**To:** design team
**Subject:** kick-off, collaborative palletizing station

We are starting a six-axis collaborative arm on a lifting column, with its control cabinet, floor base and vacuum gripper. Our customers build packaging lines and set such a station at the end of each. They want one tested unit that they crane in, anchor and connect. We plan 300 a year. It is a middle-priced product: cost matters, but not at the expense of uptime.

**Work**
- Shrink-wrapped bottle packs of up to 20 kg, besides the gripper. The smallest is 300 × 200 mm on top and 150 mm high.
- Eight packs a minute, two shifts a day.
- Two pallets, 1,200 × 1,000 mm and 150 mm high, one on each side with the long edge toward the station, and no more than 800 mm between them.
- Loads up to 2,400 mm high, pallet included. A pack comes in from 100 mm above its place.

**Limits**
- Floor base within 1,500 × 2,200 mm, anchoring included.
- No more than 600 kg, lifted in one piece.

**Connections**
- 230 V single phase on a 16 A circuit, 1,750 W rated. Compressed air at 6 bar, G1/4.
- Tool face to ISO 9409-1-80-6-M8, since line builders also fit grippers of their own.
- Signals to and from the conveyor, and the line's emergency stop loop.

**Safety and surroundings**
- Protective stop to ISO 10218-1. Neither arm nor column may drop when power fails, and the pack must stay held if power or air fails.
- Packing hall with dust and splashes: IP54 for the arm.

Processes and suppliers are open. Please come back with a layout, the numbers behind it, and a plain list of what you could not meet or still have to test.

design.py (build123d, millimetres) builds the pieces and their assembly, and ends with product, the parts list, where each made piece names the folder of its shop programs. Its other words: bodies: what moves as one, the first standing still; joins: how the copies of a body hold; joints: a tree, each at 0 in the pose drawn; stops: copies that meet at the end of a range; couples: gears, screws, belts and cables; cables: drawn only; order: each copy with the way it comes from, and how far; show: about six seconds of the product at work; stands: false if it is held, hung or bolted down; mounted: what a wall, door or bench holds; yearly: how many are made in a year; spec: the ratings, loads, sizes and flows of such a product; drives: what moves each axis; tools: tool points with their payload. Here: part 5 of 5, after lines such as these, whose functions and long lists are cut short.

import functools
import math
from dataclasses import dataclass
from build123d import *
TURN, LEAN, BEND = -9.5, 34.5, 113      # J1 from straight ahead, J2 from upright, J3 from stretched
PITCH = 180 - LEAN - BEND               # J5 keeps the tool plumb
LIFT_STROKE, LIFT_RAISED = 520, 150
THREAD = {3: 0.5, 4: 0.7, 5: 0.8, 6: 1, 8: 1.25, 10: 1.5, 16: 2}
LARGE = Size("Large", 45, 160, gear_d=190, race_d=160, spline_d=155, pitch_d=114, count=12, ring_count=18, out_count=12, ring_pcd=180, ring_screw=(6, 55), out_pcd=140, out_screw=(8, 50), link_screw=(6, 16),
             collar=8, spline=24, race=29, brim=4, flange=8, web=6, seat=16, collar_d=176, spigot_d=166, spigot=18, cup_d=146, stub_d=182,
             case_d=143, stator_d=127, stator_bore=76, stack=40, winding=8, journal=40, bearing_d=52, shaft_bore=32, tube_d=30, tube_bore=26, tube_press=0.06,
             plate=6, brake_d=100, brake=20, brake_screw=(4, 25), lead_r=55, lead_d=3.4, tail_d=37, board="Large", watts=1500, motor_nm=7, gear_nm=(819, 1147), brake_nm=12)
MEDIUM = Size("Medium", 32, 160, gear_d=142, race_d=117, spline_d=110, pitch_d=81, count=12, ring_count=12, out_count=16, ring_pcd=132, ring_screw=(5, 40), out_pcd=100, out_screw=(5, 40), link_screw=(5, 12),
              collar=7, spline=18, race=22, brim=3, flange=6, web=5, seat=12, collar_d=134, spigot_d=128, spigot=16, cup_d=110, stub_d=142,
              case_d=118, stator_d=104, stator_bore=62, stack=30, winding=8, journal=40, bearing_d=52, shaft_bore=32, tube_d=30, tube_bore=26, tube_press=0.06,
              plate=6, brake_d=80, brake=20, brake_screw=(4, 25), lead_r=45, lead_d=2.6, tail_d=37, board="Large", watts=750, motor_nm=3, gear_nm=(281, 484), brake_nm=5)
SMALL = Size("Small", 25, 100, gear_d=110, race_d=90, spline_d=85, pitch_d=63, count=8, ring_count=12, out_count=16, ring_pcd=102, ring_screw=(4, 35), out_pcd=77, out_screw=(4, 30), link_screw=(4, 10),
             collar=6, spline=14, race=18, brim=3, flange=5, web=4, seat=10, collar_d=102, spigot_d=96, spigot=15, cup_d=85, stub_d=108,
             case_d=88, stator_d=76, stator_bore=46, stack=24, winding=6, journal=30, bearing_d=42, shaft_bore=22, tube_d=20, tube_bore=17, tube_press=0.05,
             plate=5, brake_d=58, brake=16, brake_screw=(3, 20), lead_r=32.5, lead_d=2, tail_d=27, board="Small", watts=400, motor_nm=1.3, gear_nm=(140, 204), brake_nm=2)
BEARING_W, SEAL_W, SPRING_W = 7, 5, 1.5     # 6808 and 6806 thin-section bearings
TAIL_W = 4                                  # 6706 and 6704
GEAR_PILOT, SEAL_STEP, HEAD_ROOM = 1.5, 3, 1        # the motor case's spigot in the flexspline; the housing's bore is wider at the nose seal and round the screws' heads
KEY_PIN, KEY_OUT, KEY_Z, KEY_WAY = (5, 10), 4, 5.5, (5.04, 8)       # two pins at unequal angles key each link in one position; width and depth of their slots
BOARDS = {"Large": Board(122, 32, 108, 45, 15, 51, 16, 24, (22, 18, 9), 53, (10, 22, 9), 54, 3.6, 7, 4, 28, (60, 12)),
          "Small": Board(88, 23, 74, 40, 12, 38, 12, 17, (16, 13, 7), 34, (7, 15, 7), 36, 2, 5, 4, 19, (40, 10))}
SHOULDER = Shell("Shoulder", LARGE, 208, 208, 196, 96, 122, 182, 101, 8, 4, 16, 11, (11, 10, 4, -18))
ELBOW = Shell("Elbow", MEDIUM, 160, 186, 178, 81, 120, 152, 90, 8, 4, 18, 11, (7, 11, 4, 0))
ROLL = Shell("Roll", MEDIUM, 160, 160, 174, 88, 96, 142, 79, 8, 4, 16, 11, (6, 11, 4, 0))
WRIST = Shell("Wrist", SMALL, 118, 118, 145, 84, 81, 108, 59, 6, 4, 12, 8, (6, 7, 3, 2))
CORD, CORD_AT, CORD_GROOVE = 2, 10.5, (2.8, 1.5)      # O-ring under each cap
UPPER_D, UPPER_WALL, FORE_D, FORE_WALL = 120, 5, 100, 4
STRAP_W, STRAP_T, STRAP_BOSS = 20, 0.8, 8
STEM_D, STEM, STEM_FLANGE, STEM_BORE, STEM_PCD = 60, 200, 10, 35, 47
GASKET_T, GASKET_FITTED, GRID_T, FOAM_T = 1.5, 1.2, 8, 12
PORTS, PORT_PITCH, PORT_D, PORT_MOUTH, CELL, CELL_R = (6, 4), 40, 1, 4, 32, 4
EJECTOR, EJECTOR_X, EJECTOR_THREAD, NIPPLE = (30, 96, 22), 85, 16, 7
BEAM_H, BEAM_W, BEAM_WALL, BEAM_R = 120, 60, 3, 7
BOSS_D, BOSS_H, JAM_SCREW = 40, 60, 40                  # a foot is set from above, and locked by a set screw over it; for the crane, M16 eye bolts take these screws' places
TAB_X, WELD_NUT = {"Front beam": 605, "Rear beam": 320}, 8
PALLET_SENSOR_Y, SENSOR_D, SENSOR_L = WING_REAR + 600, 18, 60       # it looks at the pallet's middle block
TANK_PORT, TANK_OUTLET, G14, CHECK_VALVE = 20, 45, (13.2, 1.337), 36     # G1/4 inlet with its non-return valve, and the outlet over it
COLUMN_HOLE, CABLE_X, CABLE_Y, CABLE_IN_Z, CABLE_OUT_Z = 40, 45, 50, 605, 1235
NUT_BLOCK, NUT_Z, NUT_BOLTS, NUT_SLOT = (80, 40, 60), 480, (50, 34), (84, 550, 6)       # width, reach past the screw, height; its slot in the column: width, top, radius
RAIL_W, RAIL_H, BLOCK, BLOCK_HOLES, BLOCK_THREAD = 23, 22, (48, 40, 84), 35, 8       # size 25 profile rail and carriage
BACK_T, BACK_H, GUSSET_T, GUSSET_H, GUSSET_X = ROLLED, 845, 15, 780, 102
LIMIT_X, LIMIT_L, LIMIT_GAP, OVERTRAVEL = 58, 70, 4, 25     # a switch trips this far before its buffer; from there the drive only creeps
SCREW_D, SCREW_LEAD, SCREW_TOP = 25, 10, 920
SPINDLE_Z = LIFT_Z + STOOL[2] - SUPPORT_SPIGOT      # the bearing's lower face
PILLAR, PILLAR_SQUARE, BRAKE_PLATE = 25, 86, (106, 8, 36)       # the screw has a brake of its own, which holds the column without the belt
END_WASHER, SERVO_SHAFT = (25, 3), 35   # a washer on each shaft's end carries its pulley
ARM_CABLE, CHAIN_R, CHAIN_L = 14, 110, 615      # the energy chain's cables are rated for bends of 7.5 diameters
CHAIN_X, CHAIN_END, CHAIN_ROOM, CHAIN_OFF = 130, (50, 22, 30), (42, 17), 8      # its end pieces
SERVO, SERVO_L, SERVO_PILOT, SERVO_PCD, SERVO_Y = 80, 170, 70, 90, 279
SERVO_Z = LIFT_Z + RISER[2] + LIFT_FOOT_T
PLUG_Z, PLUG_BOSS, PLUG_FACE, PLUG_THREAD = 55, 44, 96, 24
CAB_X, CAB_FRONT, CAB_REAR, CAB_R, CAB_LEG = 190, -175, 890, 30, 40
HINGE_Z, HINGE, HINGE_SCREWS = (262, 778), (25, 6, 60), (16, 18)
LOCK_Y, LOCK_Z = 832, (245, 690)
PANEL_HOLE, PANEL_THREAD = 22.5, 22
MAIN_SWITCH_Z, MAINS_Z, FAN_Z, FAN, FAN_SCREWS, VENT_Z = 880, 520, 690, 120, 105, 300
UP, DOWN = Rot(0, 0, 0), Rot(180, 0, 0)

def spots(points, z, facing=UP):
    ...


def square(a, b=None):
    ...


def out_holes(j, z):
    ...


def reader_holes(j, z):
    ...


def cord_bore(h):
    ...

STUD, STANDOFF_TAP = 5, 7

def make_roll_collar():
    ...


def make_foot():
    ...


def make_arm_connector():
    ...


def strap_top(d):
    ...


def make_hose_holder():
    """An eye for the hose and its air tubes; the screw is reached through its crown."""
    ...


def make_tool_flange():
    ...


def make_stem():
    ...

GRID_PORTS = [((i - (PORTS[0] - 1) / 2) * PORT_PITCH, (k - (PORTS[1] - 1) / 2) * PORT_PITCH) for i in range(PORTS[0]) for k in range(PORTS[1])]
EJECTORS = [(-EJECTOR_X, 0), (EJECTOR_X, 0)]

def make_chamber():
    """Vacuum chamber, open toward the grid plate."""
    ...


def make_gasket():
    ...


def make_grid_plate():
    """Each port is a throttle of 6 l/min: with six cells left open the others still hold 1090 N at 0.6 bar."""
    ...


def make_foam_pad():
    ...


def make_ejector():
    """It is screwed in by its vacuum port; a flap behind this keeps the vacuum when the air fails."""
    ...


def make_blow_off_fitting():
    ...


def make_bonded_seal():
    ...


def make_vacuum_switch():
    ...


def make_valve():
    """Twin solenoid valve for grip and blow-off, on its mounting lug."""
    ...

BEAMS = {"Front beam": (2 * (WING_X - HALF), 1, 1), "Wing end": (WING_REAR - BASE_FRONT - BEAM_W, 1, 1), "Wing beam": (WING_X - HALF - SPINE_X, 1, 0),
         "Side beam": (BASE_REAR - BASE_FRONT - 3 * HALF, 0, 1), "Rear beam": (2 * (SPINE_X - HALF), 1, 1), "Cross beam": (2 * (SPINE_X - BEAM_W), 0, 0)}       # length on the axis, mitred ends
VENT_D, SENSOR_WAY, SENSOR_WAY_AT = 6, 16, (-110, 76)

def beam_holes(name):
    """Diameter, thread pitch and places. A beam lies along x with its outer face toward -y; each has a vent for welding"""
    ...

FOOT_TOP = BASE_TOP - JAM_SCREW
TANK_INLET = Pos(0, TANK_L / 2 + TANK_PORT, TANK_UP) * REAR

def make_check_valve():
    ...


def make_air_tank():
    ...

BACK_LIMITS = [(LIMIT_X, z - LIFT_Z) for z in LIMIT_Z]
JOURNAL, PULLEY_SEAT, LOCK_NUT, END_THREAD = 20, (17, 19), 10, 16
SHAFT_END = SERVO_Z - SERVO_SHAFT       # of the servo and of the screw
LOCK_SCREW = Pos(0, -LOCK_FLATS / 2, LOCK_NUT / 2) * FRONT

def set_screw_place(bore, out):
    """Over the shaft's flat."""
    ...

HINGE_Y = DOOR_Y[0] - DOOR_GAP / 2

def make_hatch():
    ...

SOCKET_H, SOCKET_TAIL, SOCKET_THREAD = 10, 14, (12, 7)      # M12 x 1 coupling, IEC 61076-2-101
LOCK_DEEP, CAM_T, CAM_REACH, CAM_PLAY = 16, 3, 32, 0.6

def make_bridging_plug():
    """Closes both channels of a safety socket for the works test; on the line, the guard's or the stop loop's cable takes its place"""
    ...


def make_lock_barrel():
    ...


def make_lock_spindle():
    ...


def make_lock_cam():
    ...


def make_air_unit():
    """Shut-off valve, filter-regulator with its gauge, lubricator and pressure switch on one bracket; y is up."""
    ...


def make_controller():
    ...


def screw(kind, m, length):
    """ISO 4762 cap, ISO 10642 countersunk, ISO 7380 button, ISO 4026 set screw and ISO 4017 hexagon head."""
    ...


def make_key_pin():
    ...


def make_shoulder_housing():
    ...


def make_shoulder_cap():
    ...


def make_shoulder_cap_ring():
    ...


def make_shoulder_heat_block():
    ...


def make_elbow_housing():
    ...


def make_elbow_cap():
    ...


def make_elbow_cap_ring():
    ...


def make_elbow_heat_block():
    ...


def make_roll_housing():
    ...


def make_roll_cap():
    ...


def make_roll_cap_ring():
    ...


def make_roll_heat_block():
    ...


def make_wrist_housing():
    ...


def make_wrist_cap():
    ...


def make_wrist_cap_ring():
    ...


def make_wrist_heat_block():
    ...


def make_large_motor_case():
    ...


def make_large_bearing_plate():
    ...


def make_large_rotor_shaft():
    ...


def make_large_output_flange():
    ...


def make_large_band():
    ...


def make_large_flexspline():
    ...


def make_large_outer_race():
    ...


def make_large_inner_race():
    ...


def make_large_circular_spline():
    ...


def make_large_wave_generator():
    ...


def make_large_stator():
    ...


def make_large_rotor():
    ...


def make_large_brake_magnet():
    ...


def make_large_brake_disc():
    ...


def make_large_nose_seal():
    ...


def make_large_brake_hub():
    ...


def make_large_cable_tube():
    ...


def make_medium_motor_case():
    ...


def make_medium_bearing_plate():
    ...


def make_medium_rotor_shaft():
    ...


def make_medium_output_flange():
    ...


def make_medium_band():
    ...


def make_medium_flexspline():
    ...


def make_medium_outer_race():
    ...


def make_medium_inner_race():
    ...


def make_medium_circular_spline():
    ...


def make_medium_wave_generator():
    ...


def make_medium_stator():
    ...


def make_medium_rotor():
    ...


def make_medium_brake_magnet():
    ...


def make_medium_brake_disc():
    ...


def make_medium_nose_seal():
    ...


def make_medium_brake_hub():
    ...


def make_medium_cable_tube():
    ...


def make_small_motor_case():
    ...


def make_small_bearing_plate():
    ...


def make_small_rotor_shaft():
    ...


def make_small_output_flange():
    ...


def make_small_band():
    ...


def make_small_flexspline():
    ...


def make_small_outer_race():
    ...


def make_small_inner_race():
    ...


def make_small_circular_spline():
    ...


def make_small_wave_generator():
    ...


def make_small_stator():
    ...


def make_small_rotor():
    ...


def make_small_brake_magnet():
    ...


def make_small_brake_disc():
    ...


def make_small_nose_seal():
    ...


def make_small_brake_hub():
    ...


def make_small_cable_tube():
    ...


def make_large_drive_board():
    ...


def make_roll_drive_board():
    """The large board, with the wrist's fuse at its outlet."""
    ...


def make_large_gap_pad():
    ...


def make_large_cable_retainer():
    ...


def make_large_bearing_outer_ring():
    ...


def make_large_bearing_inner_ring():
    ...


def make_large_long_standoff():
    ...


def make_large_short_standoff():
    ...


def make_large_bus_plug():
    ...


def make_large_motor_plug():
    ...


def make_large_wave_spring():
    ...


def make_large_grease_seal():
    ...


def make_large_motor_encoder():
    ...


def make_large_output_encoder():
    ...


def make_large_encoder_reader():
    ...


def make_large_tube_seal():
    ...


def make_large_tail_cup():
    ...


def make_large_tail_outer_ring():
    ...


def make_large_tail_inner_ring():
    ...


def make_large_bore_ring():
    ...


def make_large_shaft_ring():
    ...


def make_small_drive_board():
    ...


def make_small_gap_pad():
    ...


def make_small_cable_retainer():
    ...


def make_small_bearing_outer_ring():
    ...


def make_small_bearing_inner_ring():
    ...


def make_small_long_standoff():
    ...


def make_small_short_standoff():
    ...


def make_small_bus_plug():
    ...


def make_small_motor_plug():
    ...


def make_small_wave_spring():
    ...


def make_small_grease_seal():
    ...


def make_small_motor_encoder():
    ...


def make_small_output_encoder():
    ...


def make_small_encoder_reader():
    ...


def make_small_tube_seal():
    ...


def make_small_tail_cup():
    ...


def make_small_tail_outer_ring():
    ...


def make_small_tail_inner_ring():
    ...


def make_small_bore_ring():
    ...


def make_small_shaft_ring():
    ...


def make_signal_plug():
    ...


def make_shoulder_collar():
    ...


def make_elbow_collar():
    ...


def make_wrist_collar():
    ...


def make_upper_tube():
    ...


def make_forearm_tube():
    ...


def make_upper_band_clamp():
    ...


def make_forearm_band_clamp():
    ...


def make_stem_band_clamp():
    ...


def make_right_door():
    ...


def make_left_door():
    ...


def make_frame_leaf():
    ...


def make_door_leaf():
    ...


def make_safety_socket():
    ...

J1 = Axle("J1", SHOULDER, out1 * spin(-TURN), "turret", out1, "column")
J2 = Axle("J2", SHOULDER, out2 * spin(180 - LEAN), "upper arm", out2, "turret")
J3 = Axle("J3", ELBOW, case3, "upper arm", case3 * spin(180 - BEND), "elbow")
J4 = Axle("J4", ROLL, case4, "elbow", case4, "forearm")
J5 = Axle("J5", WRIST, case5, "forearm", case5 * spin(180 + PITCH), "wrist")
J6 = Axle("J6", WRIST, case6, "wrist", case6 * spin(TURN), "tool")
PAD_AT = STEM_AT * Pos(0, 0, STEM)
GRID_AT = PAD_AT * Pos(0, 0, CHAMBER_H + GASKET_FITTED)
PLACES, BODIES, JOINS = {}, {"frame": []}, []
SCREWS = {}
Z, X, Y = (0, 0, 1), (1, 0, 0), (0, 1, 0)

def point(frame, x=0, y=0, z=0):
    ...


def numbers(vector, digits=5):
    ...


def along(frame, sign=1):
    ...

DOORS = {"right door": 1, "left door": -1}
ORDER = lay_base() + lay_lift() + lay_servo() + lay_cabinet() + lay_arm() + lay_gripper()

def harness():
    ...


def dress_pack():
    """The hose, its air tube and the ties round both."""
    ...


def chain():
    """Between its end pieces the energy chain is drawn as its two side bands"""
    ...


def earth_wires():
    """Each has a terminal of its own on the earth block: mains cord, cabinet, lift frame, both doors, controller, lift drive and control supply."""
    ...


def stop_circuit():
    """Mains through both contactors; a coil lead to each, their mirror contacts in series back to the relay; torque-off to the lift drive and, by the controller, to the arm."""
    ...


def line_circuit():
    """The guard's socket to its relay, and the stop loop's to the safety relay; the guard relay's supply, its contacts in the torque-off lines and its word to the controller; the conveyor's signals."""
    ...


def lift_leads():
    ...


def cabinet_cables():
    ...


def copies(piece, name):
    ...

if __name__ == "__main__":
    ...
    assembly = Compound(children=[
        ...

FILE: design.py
        *copies(make_safety_socket(), "Safety socket"),  # Safety socket
        *copies(make_bridging_plug(), "Bridging plug"),  # Bridging plug
        *copies(make_air_unit(), "Air unit"),  # Air unit
        *copies(screw("ISO4762", 8, 16), "Cap screw M8x16"),  # Cap screw M8x16
        *copies(make_controller(), "Controller"),  # Controller
        *copies(screw("ISO4762", 5, 8), "Cap screw M5x8"),  # Cap screw M5x8
        *copies(make_hatch(), "Hatch"),  # Hatch
        *copies(make_right_door(), "Right door"),  # Right door
        *copies(make_lock_barrel(), "Lock barrel"),  # Lock barrel
        *copies(make_lock_spindle(), "Lock spindle"),  # Lock spindle
        *copies(make_lock_cam(), "Lock cam"),  # Lock cam
        *copies(screw("ISO7380", 5, 6), "Button screw M5x6"),  # Button screw M5x6
        *copies(make_door_leaf(), "Door leaf"),  # Door leaf
        *copies(make_frame_leaf(), "Frame leaf"),  # Frame leaf
        *copies(screw("ISO10642", 4, 10), "Flat screw M4x10"),  # Flat screw M4x10
        *copies(make_left_door(), "Left door"),  # Left door
        *copies(make_air_tank(), "Air tank"),  # Air tank
        *copies(make_check_valve(), "Check valve"),  # Check valve
        *copies(screw("ISO4017", 8, 16), "Bolt M8x16"),  # Bolt M8x16
        *copies(make_foot(), "Foot"),  # Foot
        *copies(screw("ISO4762", 10, 35), "Cap screw M10x35"),  # Cap screw M10x35
        *copies(make_arm_connector(), "Arm connector"),  # Arm connector
        *copies(make_large_motor_case(), "Large motor case"),  # Large motor case
        *copies(make_large_rotor_shaft(), "Large rotor shaft"),  # Large rotor shaft
        *copies(make_large_bearing_plate(), "Large bearing plate"),  # Large bearing plate
        *copies(make_large_bearing_outer_ring(), "Large bearing outer ring"),  # Large bearing outer ring
        *copies(make_large_bearing_inner_ring(), "Large bearing inner ring"),  # Large bearing inner ring
        *copies(make_large_bore_ring(), "Large bore ring"),  # Large bore ring
        *copies(make_large_stator(), "Large stator"),  # Large stator
        *copies(make_large_rotor(), "Large rotor"),  # Large rotor
        *copies(make_large_shaft_ring(), "Large shaft ring"),  # Large shaft ring
        *copies(make_large_wave_spring(), "Large wave spring"),  # Large wave spring
        *copies(screw("ISO4762", 3, 12), "Cap screw M3x12"),  # Cap screw M3x12
        *copies(make_large_grease_seal(), "Large grease seal"),  # Large grease seal
        *copies(make_large_brake_magnet(), "Large brake magnet"),  # Large brake magnet
        *copies(make_large_brake_disc(), "Large brake disc"),  # Large brake disc
        *copies(make_large_brake_hub(), "Large brake hub"),  # Large brake hub
        *copies(screw("ISO4762", 4, 25), "Cap screw M4x25"),  # Cap screw M4x25
        *copies(make_large_motor_encoder(), "Large motor encoder"),  # Large motor encoder
        *copies(make_large_long_standoff(), "Large long standoff"),  # Large long standoff
        *copies(make_shoulder_housing(), "Shoulder housing"),  # Shoulder housing
        *copies(make_large_wave_generator(), "Large wave generator"),  # Large wave generator
        *copies(make_large_flexspline(), "Large flexspline"),  # Large flexspline
        *copies(make_large_outer_race(), "Large outer race"),  # Large outer race
        *copies(make_large_inner_race(), "Large inner race"),  # Large inner race
        *copies(make_large_circular_spline(), "Large circular spline"),  # Large circular spline
        *copies(screw("ISO4762", 6, 55), "Cap screw M6x55"),  # Cap screw M6x55
        *copies(make_large_tube_seal(), "Large tube seal"),  # Large tube seal
        *copies(make_large_output_flange(), "Large output flange"),  # Large output flange
        *copies(make_large_cable_tube(), "Large cable tube"),  # Large cable tube
        *copies(screw("ISO4762", 8, 50), "Cap screw M8x50"),  # Cap screw M8x50
        *copies(make_large_nose_seal(), "Large nose seal"),  # Large nose seal
        *copies(make_key_pin(), "Key pin"),  # Key pin
        *copies(make_large_encoder_reader(), "Large encoder reader"),  # Large encoder reader
        *copies(make_large_output_encoder(), "Large output encoder"),  # Large output encoder
        *copies(make_large_tail_cup(), "Large tail cup"),  # Large tail cup
        *copies(make_large_tail_outer_ring(), "Large tail outer ring"),  # Large tail outer ring
        *copies(make_large_tail_inner_ring(), "Large tail inner ring"),  # Large tail inner ring
        *copies(screw("ISO4762", 3, 20), "Cap screw M3x20"),  # Cap screw M3x20
        *copies(make_large_drive_board(), "Large drive board"),  # Large drive board
        *copies(make_large_bus_plug(), "Large bus plug"),  # Large bus plug
        *copies(make_large_motor_plug(), "Large motor plug"),  # Large motor plug
        *copies(make_signal_plug(), "Signal plug"),  # Signal plug
        *copies(make_large_short_standoff(), "Large short standoff"),  # Large short standoff
        *copies(make_large_cable_retainer(), "Large cable retainer"),  # Large cable retainer
        *copies(screw("ISO4762", 3, 6), "Cap screw M3x6"),  # Cap screw M3x6
        *copies(make_shoulder_cap(), "Shoulder cap"),  # Shoulder cap
        *copies(make_shoulder_heat_block(), "Shoulder heat block"),  # Shoulder heat block
        *copies(make_large_gap_pad(), "Large gap pad"),  # Large gap pad
        *copies(make_shoulder_cap_ring(), "Shoulder cap ring"),  # Shoulder cap ring
        *copies(screw("ISO10642", 3, 10), "Flat screw M3x10"),  # Flat screw M3x10
        *copies(screw("ISO10642", 6, 16), "Flat screw M6x16"),  # Flat screw M6x16
        *copies(make_large_band(), "Large band"),  # Large band
        *copies(make_upper_tube(), "Upper tube"),  # Upper tube
        *copies(make_shoulder_collar(), "Shoulder collar"),  # Shoulder collar
        *copies(make_elbow_collar(), "Elbow collar"),  # Elbow collar
        *copies(screw("ISO10642", 5, 10), "Flat screw M5x10"),  # Flat screw M5x10
        *copies(make_medium_motor_case(), "Medium motor case"),  # Medium motor case
        *copies(make_medium_rotor_shaft(), "Medium rotor shaft"),  # Medium rotor shaft
        *copies(make_medium_bearing_plate(), "Medium bearing plate"),  # Medium bearing plate
        *copies(make_medium_stator(), "Medium stator"),  # Medium stator
        *copies(make_medium_rotor(), "Medium rotor"),  # Medium rotor
        *copies(make_medium_brake_magnet(), "Medium brake magnet"),  # Medium brake magnet
        *copies(make_medium_brake_disc(), "Medium brake disc"),  # Medium brake disc
        *copies(make_medium_brake_hub(), "Medium brake hub"),  # Medium brake hub
        *copies(make_elbow_housing(), "Elbow housing"),  # Elbow housing
        *copies(make_medium_wave_generator(), "Medium wave generator"),  # Medium wave generator
        *copies(make_medium_flexspline(), "Medium flexspline"),  # Medium flexspline
        *copies(make_medium_outer_race(), "Medium outer race"),  # Medium outer race
        *copies(make_medium_inner_race(), "Medium inner race"),  # Medium inner race
        *copies(make_medium_circular_spline(), "Medium circular spline"),  # Medium circular spline
        *copies(screw("ISO4762", 5, 40), "Cap screw M5x40"),  # Cap screw M5x40
        *copies(make_medium_output_flange(), "Medium output flange"),  # Medium output flange
        *copies(make_medium_cable_tube(), "Medium cable tube"),  # Medium cable tube
        *copies(make_medium_nose_seal(), "Medium nose seal"),  # Medium nose seal
        *copies(make_elbow_cap(), "Elbow cap"),  # Elbow cap
        *copies(make_elbow_heat_block(), "Elbow heat block"),  # Elbow heat block
        *copies(make_elbow_cap_ring(), "Elbow cap ring"),  # Elbow cap ring
        *copies(screw("ISO10642", 5, 12), "Flat screw M5x12"),  # Flat screw M5x12
        *copies(make_medium_band(), "Medium band"),  # Medium band
        *copies(make_roll_housing(), "Roll housing"),  # Roll housing
        *copies(make_roll_drive_board(), "Roll drive board"),  # Roll drive board
        *copies(make_roll_cap(), "Roll cap"),  # Roll cap
        *copies(make_roll_heat_block(), "Roll heat block"),  # Roll heat block
        *copies(make_roll_cap_ring(), "Roll cap ring"),  # Roll cap ring
        *copies(make_forearm_tube(), "Forearm tube"),  # Forearm tube
        *copies(make_roll_collar(), "Roll collar"),  # Roll collar
        *copies(make_wrist_collar(), "Wrist collar"),  # Wrist collar
        *copies(make_small_motor_case(), "Small motor case"),  # Small motor case
        *copies(make_small_rotor_shaft(), "Small rotor shaft"),  # Small rotor shaft
        *copies(make_small_bearing_plate(), "Small bearing plate"),  # Small bearing plate
        *copies(make_small_bearing_outer_ring(), "Small bearing outer ring"),  # Small bearing outer ring
        *copies(make_small_bearing_inner_ring(), "Small bearing inner ring"),  # Small bearing inner ring
        *copies(make_small_bore_ring(), "Small bore ring"),  # Small bore ring
        *copies(make_small_stator(), "Small stator"),  # Small stator
        *copies(make_small_rotor(), "Small rotor"),  # Small rotor
        *copies(make_small_shaft_ring(), "Small shaft ring"),  # Small shaft ring
        *copies(make_small_wave_spring(), "Small wave spring"),  # Small wave spring
        *copies(make_small_grease_seal(), "Small grease seal"),  # Small grease seal
        *copies(make_small_brake_magnet(), "Small brake magnet"),  # Small brake magnet
        *copies(make_small_brake_disc(), "Small brake disc"),  # Small brake disc
        *copies(make_small_brake_hub(), "Small brake hub"),  # Small brake hub
        *copies(make_small_motor_encoder(), "Small motor encoder"),  # Small motor encoder
        *copies(make_small_long_standoff(), "Small long standoff"),  # Small long standoff
        *copies(make_wrist_housing(), "Wrist housing"),  # Wrist housing
        *copies(make_small_wave_generator(), "Small wave generator"),  # Small wave generator
        *copies(make_small_flexspline(), "Small flexspline"),  # Small flexspline
        *copies(make_small_outer_race(), "Small outer race"),  # Small outer race
        *copies(make_small_inner_race(), "Small inner race"),  # Small inner race
        *copies(make_small_circular_spline(), "Small circular spline"),  # Small circular spline
        *copies(screw("ISO4762", 4, 35), "Cap screw M4x35"),  # Cap screw M4x35
        *copies(make_small_tube_seal(), "Small tube seal"),  # Small tube seal
        *copies(make_small_output_flange(), "Small output flange"),  # Small output flange
        *copies(make_small_cable_tube(), "Small cable tube"),  # Small cable tube
        *copies(make_small_nose_seal(), "Small nose seal"),  # Small nose seal
        *copies(make_small_encoder_reader(), "Small encoder reader"),  # Small encoder reader
        *copies(make_small_output_encoder(), "Small output encoder"),  # Small output encoder
        *copies(make_small_tail_cup(), "Small tail cup"),  # Small tail cup
        *copies(make_small_tail_outer_ring(), "Small tail outer ring"),  # Small tail outer ring
        *copies(make_small_tail_inner_ring(), "Small tail inner ring"),  # Small tail inner ring
        *copies(make_small_drive_board(), "Small drive board"),  # Small drive board
        *copies(make_small_bus_plug(), "Small bus plug"),  # Small bus plug
        *copies(make_small_motor_plug(), "Small motor plug"),  # Small motor plug
        *copies(make_small_short_standoff(), "Small short standoff"),  # Small short standoff
        *copies(make_small_cable_retainer(), "Small cable retainer"),  # Small cable retainer
        *copies(make_wrist_cap(), "Wrist cap"),  # Wrist cap
        *copies(make_wrist_heat_block(), "Wrist heat block"),  # Wrist heat block
        *copies(make_small_gap_pad(), "Small gap pad"),  # Small gap pad
        *copies(make_wrist_cap_ring(), "Wrist cap ring"),  # Wrist cap ring
        *copies(screw("ISO10642", 3, 8), "Flat screw M3x8"),  # Flat screw M3x8
        *copies(make_small_band(), "Small band"),  # Small band
        *copies(make_tool_flange(), "Tool flange"),  # Tool flange
        *copies(make_upper_band_clamp(), "Upper band clamp"),  # Upper band clamp
        *copies(make_hose_holder(), "Hose holder"),  # Hose holder
        *copies(screw("ISO4762", 5, 10), "Cap screw M5x10"),  # Cap screw M5x10
        *copies(make_forearm_band_clamp(), "Forearm band clamp"),  # Forearm band clamp
        *copies(make_stem(), "Stem"),  # Stem
        *copies(screw("ISO4762", 8, 25), "Cap screw M8x25"),  # Cap screw M8x25
        *copies(make_stem_band_clamp(), "Stem band clamp"),  # Stem band clamp
        *copies(make_valve(), "Valve"),  # Valve
        *copies(make_chamber(), "Chamber"),  # Chamber
        *copies(make_ejector(), "Ejector"),  # Ejector
        *copies(make_vacuum_switch(), "Vacuum switch"),  # Vacuum switch
        *copies(make_blow_off_fitting(), "Blow-off fitting"),  # Blow-off fitting
        *copies(make_bonded_seal(), "Bonded seal"),  # Bonded seal
        *copies(make_gasket(), "Gasket"),  # Gasket
        *copies(make_grid_plate(), "Grid plate"),  # Grid plate
        *copies(screw("ISO10642", 5, 16), "Flat screw M5x16"),  # Flat screw M5x16
        *copies(make_foam_pad(), "Foam pad"),  # Foam pad
    ])


# ---------------------------------------------------------------- the product
SHELL_PAINT, DARK, BLACK, WHITE = "#cfcfc8 paint", "#3b3733 paint", "#17181a paint", "#ecebe6 paint"
AL, STEEL, TIN = "aluminium 6061-T6", "mild steel S235", "steel DC01"


def made(material, finish, *names):
    return {name: {"folder": name.lower().replace(" ", "_"), "material": material, "finish": finish} for name in names}


def bought(what, finish, grams, *threads, **more):
    return {"bought": what, "finish": finish, "grams": grams, **({"threads": [t for some in threads for t in some]} if threads else {}), **more}


def threads(places, d, depth, male=False, pitch=None):
    return [{"male": male, "d": d, "pitch": pitch or THREAD[d], "from": numbers(p.position, 3), "to": numbers(point(p, z=-depth), 3)} for p in places]


GRAMS = {"Large": (450, 1750, 1950, 1300, 1000, 2700, 530, 850, 90, 30), "Medium": (220, 800, 850, 600, 470, 1350, 260, 520, 60, 30), "Small": (110, 400, 370, 240, 170, 580, 145, 210, 17, 18)}


def joint_pieces(j):
    gear = f"strain wave reducer SHG-{j.gear}-{j.ratio} with crossed roller bearing"
    motor, brake = f"frameless servo motor {j.stator_d} mm 48 V {j.watts} W {j.motor_nm} Nm", f"power-off disc brake {j.brake_nm} Nm 48 V"
    parts = [("flexspline", gear, "steel"), ("outer race", gear, "steel"), ("inner race", gear, "steel", threads(out_holes(j, j.z_race), j.out_screw[0], j.race - 1)), ("circular spline", gear, "blackened steel"),
             ("wave generator", gear, "steel"), ("stator", motor, "copper"), ("rotor", motor, "nickel"), ("brake magnet", brake, "blackened steel", threads(reader_holes(j, j.z_brake), 3, 5)), ("brake disc", brake, "brown plastic"),
             ("brake hub", brake, "steel")]
    return {**{f"{j.name} {name}": bought(what, finish, grams, *more) for (name, what, finish, *more), grams in zip(parts, GRAMS[j.name])},
            f"{j.name} nose seal": bought(f"shaft seal {j.collar_d} x {j.gear_d + SEAL_STEP} x {SEAL_W}", "black rubber", round(j.gear_d / 10), material="rubber NBR"),
            **made(AL, "aluminium", f"{j.name} motor case", f"{j.name} bearing plate"), **made("aluminium 7075-T6", "aluminium", f"{j.name} output flange"),
            **made("alloy steel 42CrMo4", "steel", f"{j.name} rotor shaft", f"{j.name} cable tube"), **made("rubber EPDM", "#c4c4be rubber", f"{j.name} band")}


def shared_pieces(j):
    b, big = BOARDS[j.board], j is LARGE
    bearing, encoder = f"ball bearing {'6808' if big else '6806'}-2Z C3 {j.journal} x {j.bearing_d} x {BEARING_W}", f"dual magnetic ring encoder {j.ring_d} mm 19 bit 3.3 V"
    tail = f"ball bearing {'6706' if big else '6704'}-2Z {j.tube_d} x {j.tail_d} x {TAIL_W}"
    post = lambda length: bought(f"hexagon standoff M3 x {length}", "brass", round(length / 6), threads([UP], 3, STUD, True), threads([Pos(0, 0, length)], 3, STANDOFF_TAP))
    parts = {"bearing outer ring": bought(bearing, "steel", 16 if big else 12), "bearing inner ring": bought(bearing, "steel", 17 if big else 13),
             "wave spring": bought(f"wave spring for a {j.bearing_d} mm bearing", "blackened steel", 3), "grease seal": bought(f"shaft seal {j.journal - 2} x {j.bearing_d + 4} x {SEAL_W}", "black rubber", 5, material="rubber NBR"),
             "tube seal": bought(f"shaft seal {j.land_d} x {j.land_d + 10} x {SEAL_W}", "black rubber", 3 if big else 2, material="rubber NBR"),
             "tail outer ring": bought(tail, "steel", 4 if big else 3), "tail inner ring": bought(tail, "steel", 4 if big else 3),
             "bore ring": bought(f"circlip SB {j.bearing_d} for bores, without lugs", "blackened steel", 4 if big else 3),
             "shaft ring": bought(f"circlip SW {j.journal} for shafts, without lugs", "blackened steel", 4 if big else 3),
             "gap pad": bought("self-adhesive thermal gap pad %d x %d, 6 W/mK" % b.block, "grey rubber", 6 if big else 3, material="silicone"),
             "motor encoder": bought(encoder + ", motor ring", "blackened steel", 25 if big else 14), "output encoder": bought(encoder + ", output ring", "blackened steel", 30 if big else 18),
             "encoder reader": bought(encoder + ", reader in its housing", "aluminium", 36 if big else 25), "long standoff": post(b.post), "short standoff": post(b.spacer),
             "bus plug": bought(f"keyed plug and socket, 2 power and 4 signal poles, {60 if big else 45} A", "yellow plastic", 9 if big else 4),
             "motor plug": bought(f"keyed plug and socket, 3 poles, {70 if big else 30} A", "yellow plastic", 8 if big else 3)}
    return {**{f"{j.board} {name}": what for name, what in parts.items()}, **made("FR4", "green plastic", f"{j.board} drive board"), **made(AL, "aluminium", f"{j.board} tail cup"),
            **made("aluminium 5052-H32", "aluminium", f"{j.board} cable retainer")}


def barrel_thread(deep):
    return threads([UP], PANEL_THREAD, deep, True, 1.5)


def clamp_piece(d, **more):
    return bought(f"stainless band clamp {d} x {STRAP_W} with M5 boss", "stainless steel", round(d * 0.7), threads([strap_top(d)], 5, STRAP_BOSS - 1), **more)


RAIL_NAME, SCREW_NAME, SUPPORT_NAME = "profile rail guide HGR25 with HGH25CA carriages", "ball screw 25 x 10 with flange nut", "ball screw support bearing unit FK20"
SERVO_NAME, HINGE_NAME, LOCK_NAME = "servo motor 80 frame 230 V 750 W with brake and absolute encoder", "surface hinge 50 x 60", "quarter-turn cam lock M22"
BRAKE_NAME, CHAIN_NAME = "power-off disc brake 8 Nm 24 V", f"energy chain {CHAIN_ROOM[1]} x {CHAIN_ROOM[0]}, R{CHAIN_R}, {CHAIN_L} long, with end pieces and tie combs"
PIECES = {
    **made(STEEL, BLACK, "Base plate", *BEAMS, "Anchor tab", "Lift foot", "Servo plate", "Gusset", "Stop block", "Column tube", "Top plate", "Slide plate", "Brake plate"),
    **made(AL, "aluminium", "Nut block", "Chain post", "Bearing stool", "Servo riser"),
    "Back plate": {**made(STEEL, BLACK, "Back plate")["Back plate"], "threads": threads(spots(BACK_LIMITS, BACK_T), SENSOR_D, BACK_T, False, 1)},
    "Side beam": {**made(STEEL, BLACK, "Side beam")["Side beam"], "threads": threads(beam_holes("Side beam")[1][2], SENSOR_D, BEAM_WALL, False, 1)},
    "Foot boss": {**made(STEEL, BLACK, "Foot boss")["Foot boss"], "threads": threads([Pos(0, 0, BOSS_H)], 16, BOSS_H)},
    **made(STEEL, WHITE, "Cabinet floor"), **made(TIN, WHITE, "Side panel", "Hatch side", "Hatch", "Front panel", "Deck", "Console", "Right door", "Left door", "Door stop", "Gear plate"),
    **made("aluminium A356", SHELL_PAINT, "Foot", *(f"{h.name} housing" for h in (SHOULDER, ELBOW, ROLL, WRIST))), **made(AL, SHELL_PAINT, *(f"{h.name} cap" for h in (SHOULDER, ELBOW, ROLL, WRIST))),
    **made(AL, "aluminium", *(f"{h.name} heat block" for h in (SHOULDER, ELBOW, ROLL, WRIST))),
    **made(AL, DARK, "Upper tube", "Forearm tube", "Shoulder collar", "Elbow collar", "Roll collar", "Wrist collar"), **made(AL, "aluminium", "Tool flange", "Stem", "Grid plate"), **made(AL, BLACK, "Chamber"),
    **made("rubber NBR", "black rubber", "Gasket"), **made("foam", "black foam", "Foam pad"),
    **joint_pieces(LARGE), **joint_pieces(MEDIUM), **joint_pieces(SMALL), **shared_pieces(LARGE), **shared_pieces(SMALL), **made("FR4", "green plastic", "Roll drive board"),
    **{f"{h.name} cap ring": {"bought": f"ORING {cord_bore(h):g}x{CORD}"} for h in (SHOULDER, ELBOW, ROLL, WRIST)},
    **{name: {"bought": f"{kind} M{m}x{length}"} for name, (kind, m, length) in SCREWS.items()},
    "Dowel": {"bought": "ISO2338 8x20"}, "Key pin": {"bought": "ISO2338 %dx%d" % KEY_PIN}, "Earth nut": {"bought": "ISO4032 M5"}, "Earth stud": {"bought": "STUD M5x12"}, "Clinch nut": {"bought": "CLINCH M4"},
    "Jack nut": {"bought": "ISO4032 M10"}, "Stool washer": {"bought": "ISO7089 M8"},
    "Weld nut": bought("hexagon weld nut DIN 929 M10", "steel", 9, threads([Pos(0, 0, WELD_NUT)], 10, WELD_NUT), material=STEEL),
    **{f"{name} grommet": bought(f"push-in grommet for a {hole} mm hole", "black rubber", hole // 5, material="rubber EPDM") for name, hole in (("Floor", SENSOR_WAY), ("Column", COLUMN_HOLE))},
    "Earth lug": bought("ring lug M5 for the earth wires", "tin", 3, material="copper"), "Lock washer": bought("serrated lock washer DIN 6798 A 5.3", "zinc steel", 0.3),
    "Signal plug": bought("keyed signal plug and socket, 1.25 mm pitch", "white plastic", 1),
    "Arm connector": bought("circular connector M24, 48 V 60 A with 4 signal poles", "black plastic", 180, threads([UP], PLUG_THREAD, 12, True, 1.5)),
    "Upper band clamp": clamp_piece(UPPER_D, flexible=True), "Forearm band clamp": clamp_piece(FORE_D, flexible=True), "Stem band clamp": clamp_piece(STEM_D),
    "Hose holder": bought("conduit holder 34", "black plastic", 12, material="PA6"),
    "Ejector": bought("multi-stage vacuum ejector 300 l/min with silencer and non-return flap, M16 x 1.5 port with sealing ring", "grey plastic", 130, threads([UP], EJECTOR_THREAD, NIPPLE, True, 1.5)),
    "Valve": bought("twin 3/2 solenoid valve 24 V 2 W: grip normally open, blow-off normally shut", "black plastic", 110),
    "Vacuum switch": bought("vacuum switch 24 V, M10 x 1 port with sealing ring", "grey plastic", 40, threads([UP], 10, NIPPLE, True, 1)),
    "Blow-off fitting": bought("push-in fitting M10 x 1 with sealing ring, for 6 mm tube", "nickel", 14, threads([UP], 10, NIPPLE, True, 1)),
    "Bonded seal": bought("bonded sealing washer M6", "zinc steel", 0.4),
    "Levelling foot": bought("levelling foot M16 x 80 with hexagon socket, pad 70", "zinc steel", 360, threads([Pos(0, 0, FOOT_TOP)], 16, FOOT_TOP - 16, True)),
    "Pallet sensor": bought("diffuse photoelectric sensor M18 24 V with plug, range 100", "nickel", 60, threads([UP], SENSOR_D, SENSOR_L, True, 1)),
    "Limit sensor": bought("inductive proximity switch M18 24 V, range 8", "nickel", 75, threads([UP], SENSOR_D, LIMIT_L, True, 1)),
    "Sensor nut": bought("thin nut M18 x 1", "nickel", 7, threads([Pos(0, 0, 4)], SENSOR_D, 4, False, 1)),
    "Air tank": bought("air receiver 10 l 10 bar with safety valve and drain", "#9fa4a3 paint", 5200, threads([TANK_INLET], G14[0], 12, False, G14[1])),
    "Air unit": bought("air unit G1/4: lockable shut-off and dump valve, filter-regulator with gauge, lubricator, pressure switch 24 V", "dark grey plastic", 900),
    "Check valve": bought("non-return valve G1/4 for 8 mm tube", "nickel", 35, threads([UP], G14[0], 10, True, G14[1])),
    "Rail": bought(RAIL_NAME, "steel", 2600), "Carriage": bought(RAIL_NAME, "steel", 510, threads(spots(square(BLOCK_HOLES), BLOCK[1]), 6, BLOCK_THREAD + 0.5)),
    "Ball screw": bought(SCREW_NAME, "steel", 2600, threads([UP], JOURNAL, LOCK_NUT + 3, True, 1), threads([Pos(0, 0, SHAFT_END - SPINDLE_Z) * DOWN], 6, END_THREAD)), "Ball nut": bought(SCREW_NAME, "steel", 520),
    "Support housing": bought(SUPPORT_NAME, "blackened steel", 720), "Support ring": bought(SUPPORT_NAME, "steel", 170),
    "Lock nut": bought("bearing lock nut M20 x 1, with a radial locking thread and brass pad", "blackened steel", 40, threads([Pos(0, 0, LOCK_NUT)], JOURNAL, LOCK_NUT, False, 1), threads([LOCK_SCREW], 5, 5)),
    "Servo case": bought(SERVO_NAME, "black paint", 2700), "Servo shaft": bought(SERVO_NAME, "steel", 900, threads([Pos(0, 0, -SERVO_SHAFT) * DOWN], 6, END_THREAD)),
    "Screw brake magnet": bought(BRAKE_NAME, "blackened steel", 720), "Screw brake disc": bought(BRAKE_NAME, "brown plastic", 50), "Screw brake hub": bought(BRAKE_NAME, "steel", 120),
    "Screw key": bought("parallel key DIN 6885 A 6 x 6 x 20", "steel", 5), "End washer": bought("shaft end washer 6.6 x 25 x 3", "zinc steel", 11),

    "Pillar": bought(f"hexagon standoff M6 x {PILLAR}", "zinc steel", 16, threads([UP], 6, 10, True), threads([Pos(0, 0, PILLAR)], 6, END_THREAD)),
    **{f"Energy chain {part} part": bought(CHAIN_NAME, "black plastic", 160, material="PA6-GF30") for part in ("fixed", "moving")},      # each with half of the links
    "Screw pulley": bought("timing pulley HTD 5M 48 teeth", "aluminium", 240, threads([set_screw_place(PULLEY_SEAT[0], 9.5)], 5, 9.5)),
    "Motor pulley": bought("timing pulley HTD 5M 24 teeth", "aluminium", 55, threads([set_screw_place(PULLEY_SEAT[1], 9.5)], 5, 9.5)),
    "Belt": bought("timing belt HTD 5M-740-15", "black rubber", 40, material="rubber CR"),
    "Buffer": bought("rubber buffer bar 60 x 20 x 20 on a steel strip", "black rubber", 62),
    "Frame leaf": bought(HINGE_NAME, "black paint", 55), "Door leaf": bought(HINGE_NAME, "black paint", 50),
    "Lock barrel": bought(LOCK_NAME, "chrome", 35, barrel_thread(LOCK_DEEP)), "Lock cam": bought("cranked cam for a quarter-turn lock", "zinc steel", 25),
    "Lock spindle": bought(LOCK_NAME, "chrome", 15, threads([Pos(0, 0, -LOCK_DEEP - CAM_T) * DOWN], 5, 9)),
    "Panel nut": bought("panel nut M22 x 1.5", "nickel", 8, threads([Pos(0, 0, 5)], PANEL_THREAD, 5, False, 1.5)),
    "Lamp": bought("signal lamp with buzzer 24 V 1 W", "green plastic", 60, barrel_thread(25)), "Button": bought("push button 22 mm 24 V", "green plastic", 35, barrel_thread(40)),
    "Stop button": bought("emergency stop button 22 mm, two channels", "red plastic", 70, barrel_thread(45)), "Main switch": bought("main switch 230 V 20 A, two poles", "red plastic", 120, barrel_thread(40)),
    "Bulkhead": bought("bulkhead push-in fitting for 8 mm tube", "nickel", 35, barrel_thread(18)), "Gland": bought("cable gland M22 with strain relief", "black plastic", 15, barrel_thread(12)),
    "Touchscreen": bought("touchscreen 10 inch 24 V 12 W", "black plastic", 1300), "Fan": bought("fan 120 x 38 24 V 6 W", "black plastic", 280, threads(spots(square(FAN_SCREWS), 0), 4, 12)),
    "Controller": bought("robot controller 230 V with 48 V 2000 W supply (3000 W for 5 s) and brake chopper", "grey paint", 18000), "Lift drive": bought("servo drive 230 V 750 W with brake chopper, two-channel safe torque off and safe brake output", "black plastic", 1300),
    "Braking resistor": bought("braking resistor 50 ohm 300 W in an aluminium case, with thermal switch", "aluminium", 700),
    "DIN rail": bought("top-hat rail 35 x 7.5", "zinc steel", 100), "Terminal block": bought("terminal block 24 V, 16 ways", "grey plastic", 120),
    "Control supply": bought("power supply 230 V to 24 V 5 A", "grey paint", 550), "Safety relay": bought("safety relay 24 V, two channels, with feedback input and outputs delayed by 1.5 s", "yellow plastic", 350),
    "Guard relay": bought("safety relay 24 V for a scanner, light curtain or gate switch, two channels, with reset input and outputs delayed by 1.5 s", "yellow plastic", 220),
    "Safety socket": bought("panel socket 24 V, 8 poles, in an M22 body", "nickel", 30, barrel_thread(SOCKET_TAIL), threads([Pos(0, 0, SOCKET_H)], SOCKET_THREAD[0], SOCKET_THREAD[1] + 1, False, 1)),
    "Bridging plug": bought("bridging plug M12, 8 poles", "yellow plastic", 10, threads([UP], *SOCKET_THREAD, True, 1)),
    "Line socket": bought("panel socket 24 V, 12 poles, in an M22 body", "nickel", 30, barrel_thread(SOCKET_TAIL)),
    "Contactor": bought("safety contactor 230 V 25 A with mirror contact, coil 24 V", "grey plastic", 420),
    "Breaker": bought("circuit breaker 230 V C16 with 30 mA residual current trip, two poles", "white plastic", 260), "Earth block": bought("earth terminal block, 8 ways", "green plastic", 110),
}

SIDE = along(J2.case, -1)
# For the hose's sake the controller keeps J1 within 155 degrees of straight ahead, J4 and J5 within 90 degrees of their middles, and J6 within 100; the pad is the same either way round, so it still takes every heading.
MOTION = {J1: (Z, [-360 - TURN, 360 - TURN], 120), J2: (SIDE, [-175 - LEAN, 175 - LEAN], 120), J3: (SIDE, [-175 - BEND, 175 - BEND], 120),
          J4: (along(J4.case), [-360, 360], 120), J5: (SIDE, [-360 - PITCH, 360 - PITCH], 265), J6: (along(J6.case), [-360 - TURN, 360 - TURN], 265)}
JOINTS = [{"name": "lift", "type": "slide", "on": "frame", "moves": "column", "at": [0, 0, NUT_Z], "axis": Z, "range": [-LIFT_RAISED, LIFT_STROKE - LIFT_RAISED]},
          {"name": "lift screw", "type": "hinge", "on": "frame", "moves": "lift screw", "at": [0, 0, SPINDLE_Z + 20], "axis": Z},
          {"name": "lift motor", "type": "hinge", "on": "frame", "moves": "lift motor", "at": [0, SERVO_Y, SERVO_Z + 20], "axis": Z}]
COUPLES = [{"follows": "lift screw", "drive": "lift", "ratio": -360 / SCREW_LEAD, "between": ["Ball screw-1", "Ball nut-1"], "unit": True},
           {"follows": "lift motor", "drive": "lift screw", "between": ["Motor pulley-1", "Screw pulley-1"], "belt": "Belt-1"}]
DRIVES = [{"joint": "lift", "by": ["Servo case-1", "Servo shaft-1"], "rated": 2700, "peak": 8000, "speed": 250, "brake": True}]
STOPS = [{"joint": "lift", "at": -LIFT_RAISED, "between": ["Slide plate-1", "Buffer-1"]}, {"joint": "lift", "at": LIFT_STROKE - LIFT_RAISED, "between": ["Slide plate-1", "Buffer-3"]}]
# Stretched level with the full load, J2 and J3 work between their rated and peak torque; no larger gear fits their barrels.
# As in any servo, torque falls with speed: J1 and J2 give their rated torque to 76 degrees a second, and 540 N m at 120.
for k, (axle, (axis, reach, speed)) in enumerate(MOTION.items()):
    size, rides = axle.shell.size, k < 2        # the housings of J1 and J2 turn on their outputs
    part = lambda name: f"{size.name} {name}-{k % 2 + 1}"
    parent, child = (axle.out_body, axle.case_body) if rides else (axle.case_body, axle.out_body)
    JOINTS += [{"name": axle.name, "type": "hinge", "on": parent, "moves": child, "at": numbers(point(axle.case, z=size.z_race - size.race / 2), 3), "axis": axis, "range": reach},
               {"name": f"{axle.name} rotor", "type": "hinge", "on": axle.case_body, "moves": f"{axle.name} rotor", "at": numbers(point(axle.case, z=size.z_stack), 3), "axis": axis}]
    COUPLES.append({"follows": f"{axle.name} rotor", "drive": axle.name, "ratio": (size.ratio + 1) * (-1 if rides else 1), "between": [part("wave generator"), part("flexspline" if rides else "circular spline")], "unit": True})
    DRIVES.append({"joint": axle.name, "by": [part("stator"), part("rotor")], "rated": size.rated, "peak": size.gear_nm[1], "speed": speed, "brake": True})
for k, (name, side) in enumerate(DOORS.items()):        # a lock's stops and its friction ring are inside the bought unit
    locks = [f"{name} lock {n + 1}" for n in range(len(LOCK_Z))]
    JOINTS.append({"name": name, "type": "hinge", "on": "frame", "moves": name, "at": [side * (CAB_X + HINGE[1]), HINGE_Y, HINGE_Z[0]], "axis": [0, 0, -side], "range": [0, 180],
                   "after": {lock: 90 for lock in locks}, "holds_by": [f"Lock cam-{2 * k + 1}", f"Door stop-{k + 1}"]})
    JOINTS += [{"name": lock, "type": "hinge", "on": name, "moves": lock, "at": [side * CAB_X, LOCK_Y, z], "axis": [side, 0, 0], "range": [0, 90], "holds_by": [f"Lock spindle-{2 * k + n + 1}", f"Lock barrel-{2 * k + n + 1}"]}
               for n, (lock, z) in enumerate(zip(locks, LOCK_Z))]


def plumb(shoulder, elbow, **others):
    return {"J2": shoulder, "J3": elbow, "J4": 0, "J5": -shoulder - elbow, **others}


product = {
    "name": "Collaborative palletizer on a lifting column",
    "yearly": 300,
    "pieces": PIECES,
    "bodies": BODIES,
    "joins": JOINS,
    "joints": JOINTS,
    "stops": STOPS,
    "couples": COUPLES,
    "drives": DRIVES,
    "tools": [{"on": "Foam pad-1", "at": numbers(point(GRID_AT, z=GRID_T + FOAM_T), 1), "payload_kg": 20}],
    # Rails
    #   230 V 16 A: mains gland, main switch, breaker; from there to the control supply, and through both contactors in series to the controller's 48 V supply and the lift drive.
    #   Earth: the mains cord to the earth block; from there a wire each to the cabinet's stud, lift frame, doors, controller, lift drive (and by its cable the servo) and control supply.
    #   48 V 42 A, 62 A for 5 s: the controller, with its current limit and brake chopper; arm cable up the column to the foot's connector, then a red pair from board to board, J1 to J6.
    #     The heavy pair and its plugs bear this as far as J4. At that board's outlet a 20 A fuse guards the wrist (17 A) and the whole of its 2.5 mm2 pair; on each board a 1 A fuse guards brake and logic.
    #   24 V 5 A: the control supply, by the terminal block, to both safety relays and the logic of controller and lift drive; it stays on in an emergency stop.
    # Loads
    #   Motors of J1 and J2 (0.16 N m/A: 44 A, 59 A peak), J3 and J4 (0.15 N m/A: 20 A, 27 A peak), J5 and J6 (0.11 N m/A: 12 A, 25 A peak): the bridge on the joint's own board, by the blue wires.
    #     At full speed they generate 44 V at most, of the 48.
    #   Joint brakes: the board's brake switch, by the black lead; with the cap off, a hand-held release unit goes on that plug and frees a joint without drive power.
    #   Encoder rings: the reader's flat cable to the board, which stores the count of turns. Set points: the CAN pair in the yellow lead, terminated in the free plug of J6.
    #   Lift servo with its brake, the screw's brake (orange) and the encoder (grey): the lift drive, which the controller commands.
    #   Braking resistor (white cord, with cores for earth and its thermal switch): the lift drive's chopper. If the switch opens, the drive stops the lift and closes its brakes.
    #   Limit and pallet sensors, pressure switch, lamps, buttons, fan, screen: the controller's I/O.
    #   Stop button: two channels to the safety relay. At once the controller ramps all axes down; after 1.5 s the relay opens both contactors, and the two torque-off lines to the lift drive
    #     and, in the yellow lead, to every joint board. Either line alone takes the supply from the gate drivers and closes the brake. The mirror contacts bar a reset if a contactor has welded.
    #   Line's emergency stop (upper rear socket): two channels in series with the stop button, for buttons outside the arm's sweep; two free contacts of the safety relay stop the line in turn.
    #   Protective stop, as ISO 10218-1 asks (lower rear socket): 24 V to a scanner, light curtain or gate switch, and its two channels and reset to the guard relay. At once the controller ramps down;
    #     after 1.5 s this relay's contacts, in series with the safety relay's, open both torque-off lines. With either socket empty the station doesn't start.
    #   Pack ready, conveyor run, pallet full and fault (front socket): the controller's I/O.
    #   Valve and vacuum switch: the controller's I/O, by a cable in the black hose. Without current the valve keeps the pack gripped.
    # Air: works supply, shut-off valve, filter-regulator, non-return valve, tank, bulkhead, column, tube along the hose, valve; from there to the two ejectors, or to the blow-off fitting.
    #   If the supply fails the pressure switch reports it, and the tank's 8 s are enough to set the pack down.
    # Most leads are drawn as one cord, though they have two or more cores, and those in the joints are loose wires that twist
    "cables": harness() + dress_pack() + cabinet_cables() + stop_circuit() + line_circuit() + lift_leads() + chain() + earth_wires(),
    "order": ORDER,
    "show": [{"move": plumb(7, 1, lift=-120), "seconds": 0.9},
             {"move": plumb(-6, -10, lift=370), "seconds": 1.6},
             {"move": {**plumb(-6, -10, J1=-50, J6=-45), "J4": 15}, "seconds": 0.8},
             {"move": plumb(10, -20, J1=-95, J6=-90), "seconds": 0.8},
             {"move": plumb(62, -10, lift=-100), "seconds": 1.7},
             {"move": plumb(0, 0, lift=0, J1=0, J6=0), "seconds": 1.6}],
    "stands": False,
    "mounted": [f"Anchor tab-{k}" for k in (1, 2, 3, 4)],
    "spec": {"grams": 508000, "volts": 230, "watts": 1750, "mates": [["Tool flange-1", "PCD 80"]],
             "flows": [{"of": "air", "bar": 0.6, "in": numbers(point(GRID_AT, *GRID_PORTS[0], GRID_T - 2), 2), "out": numbers(point(PAD_AT, *EJECTORS[0], 2), 2), "bore": PORT_D}]},
}
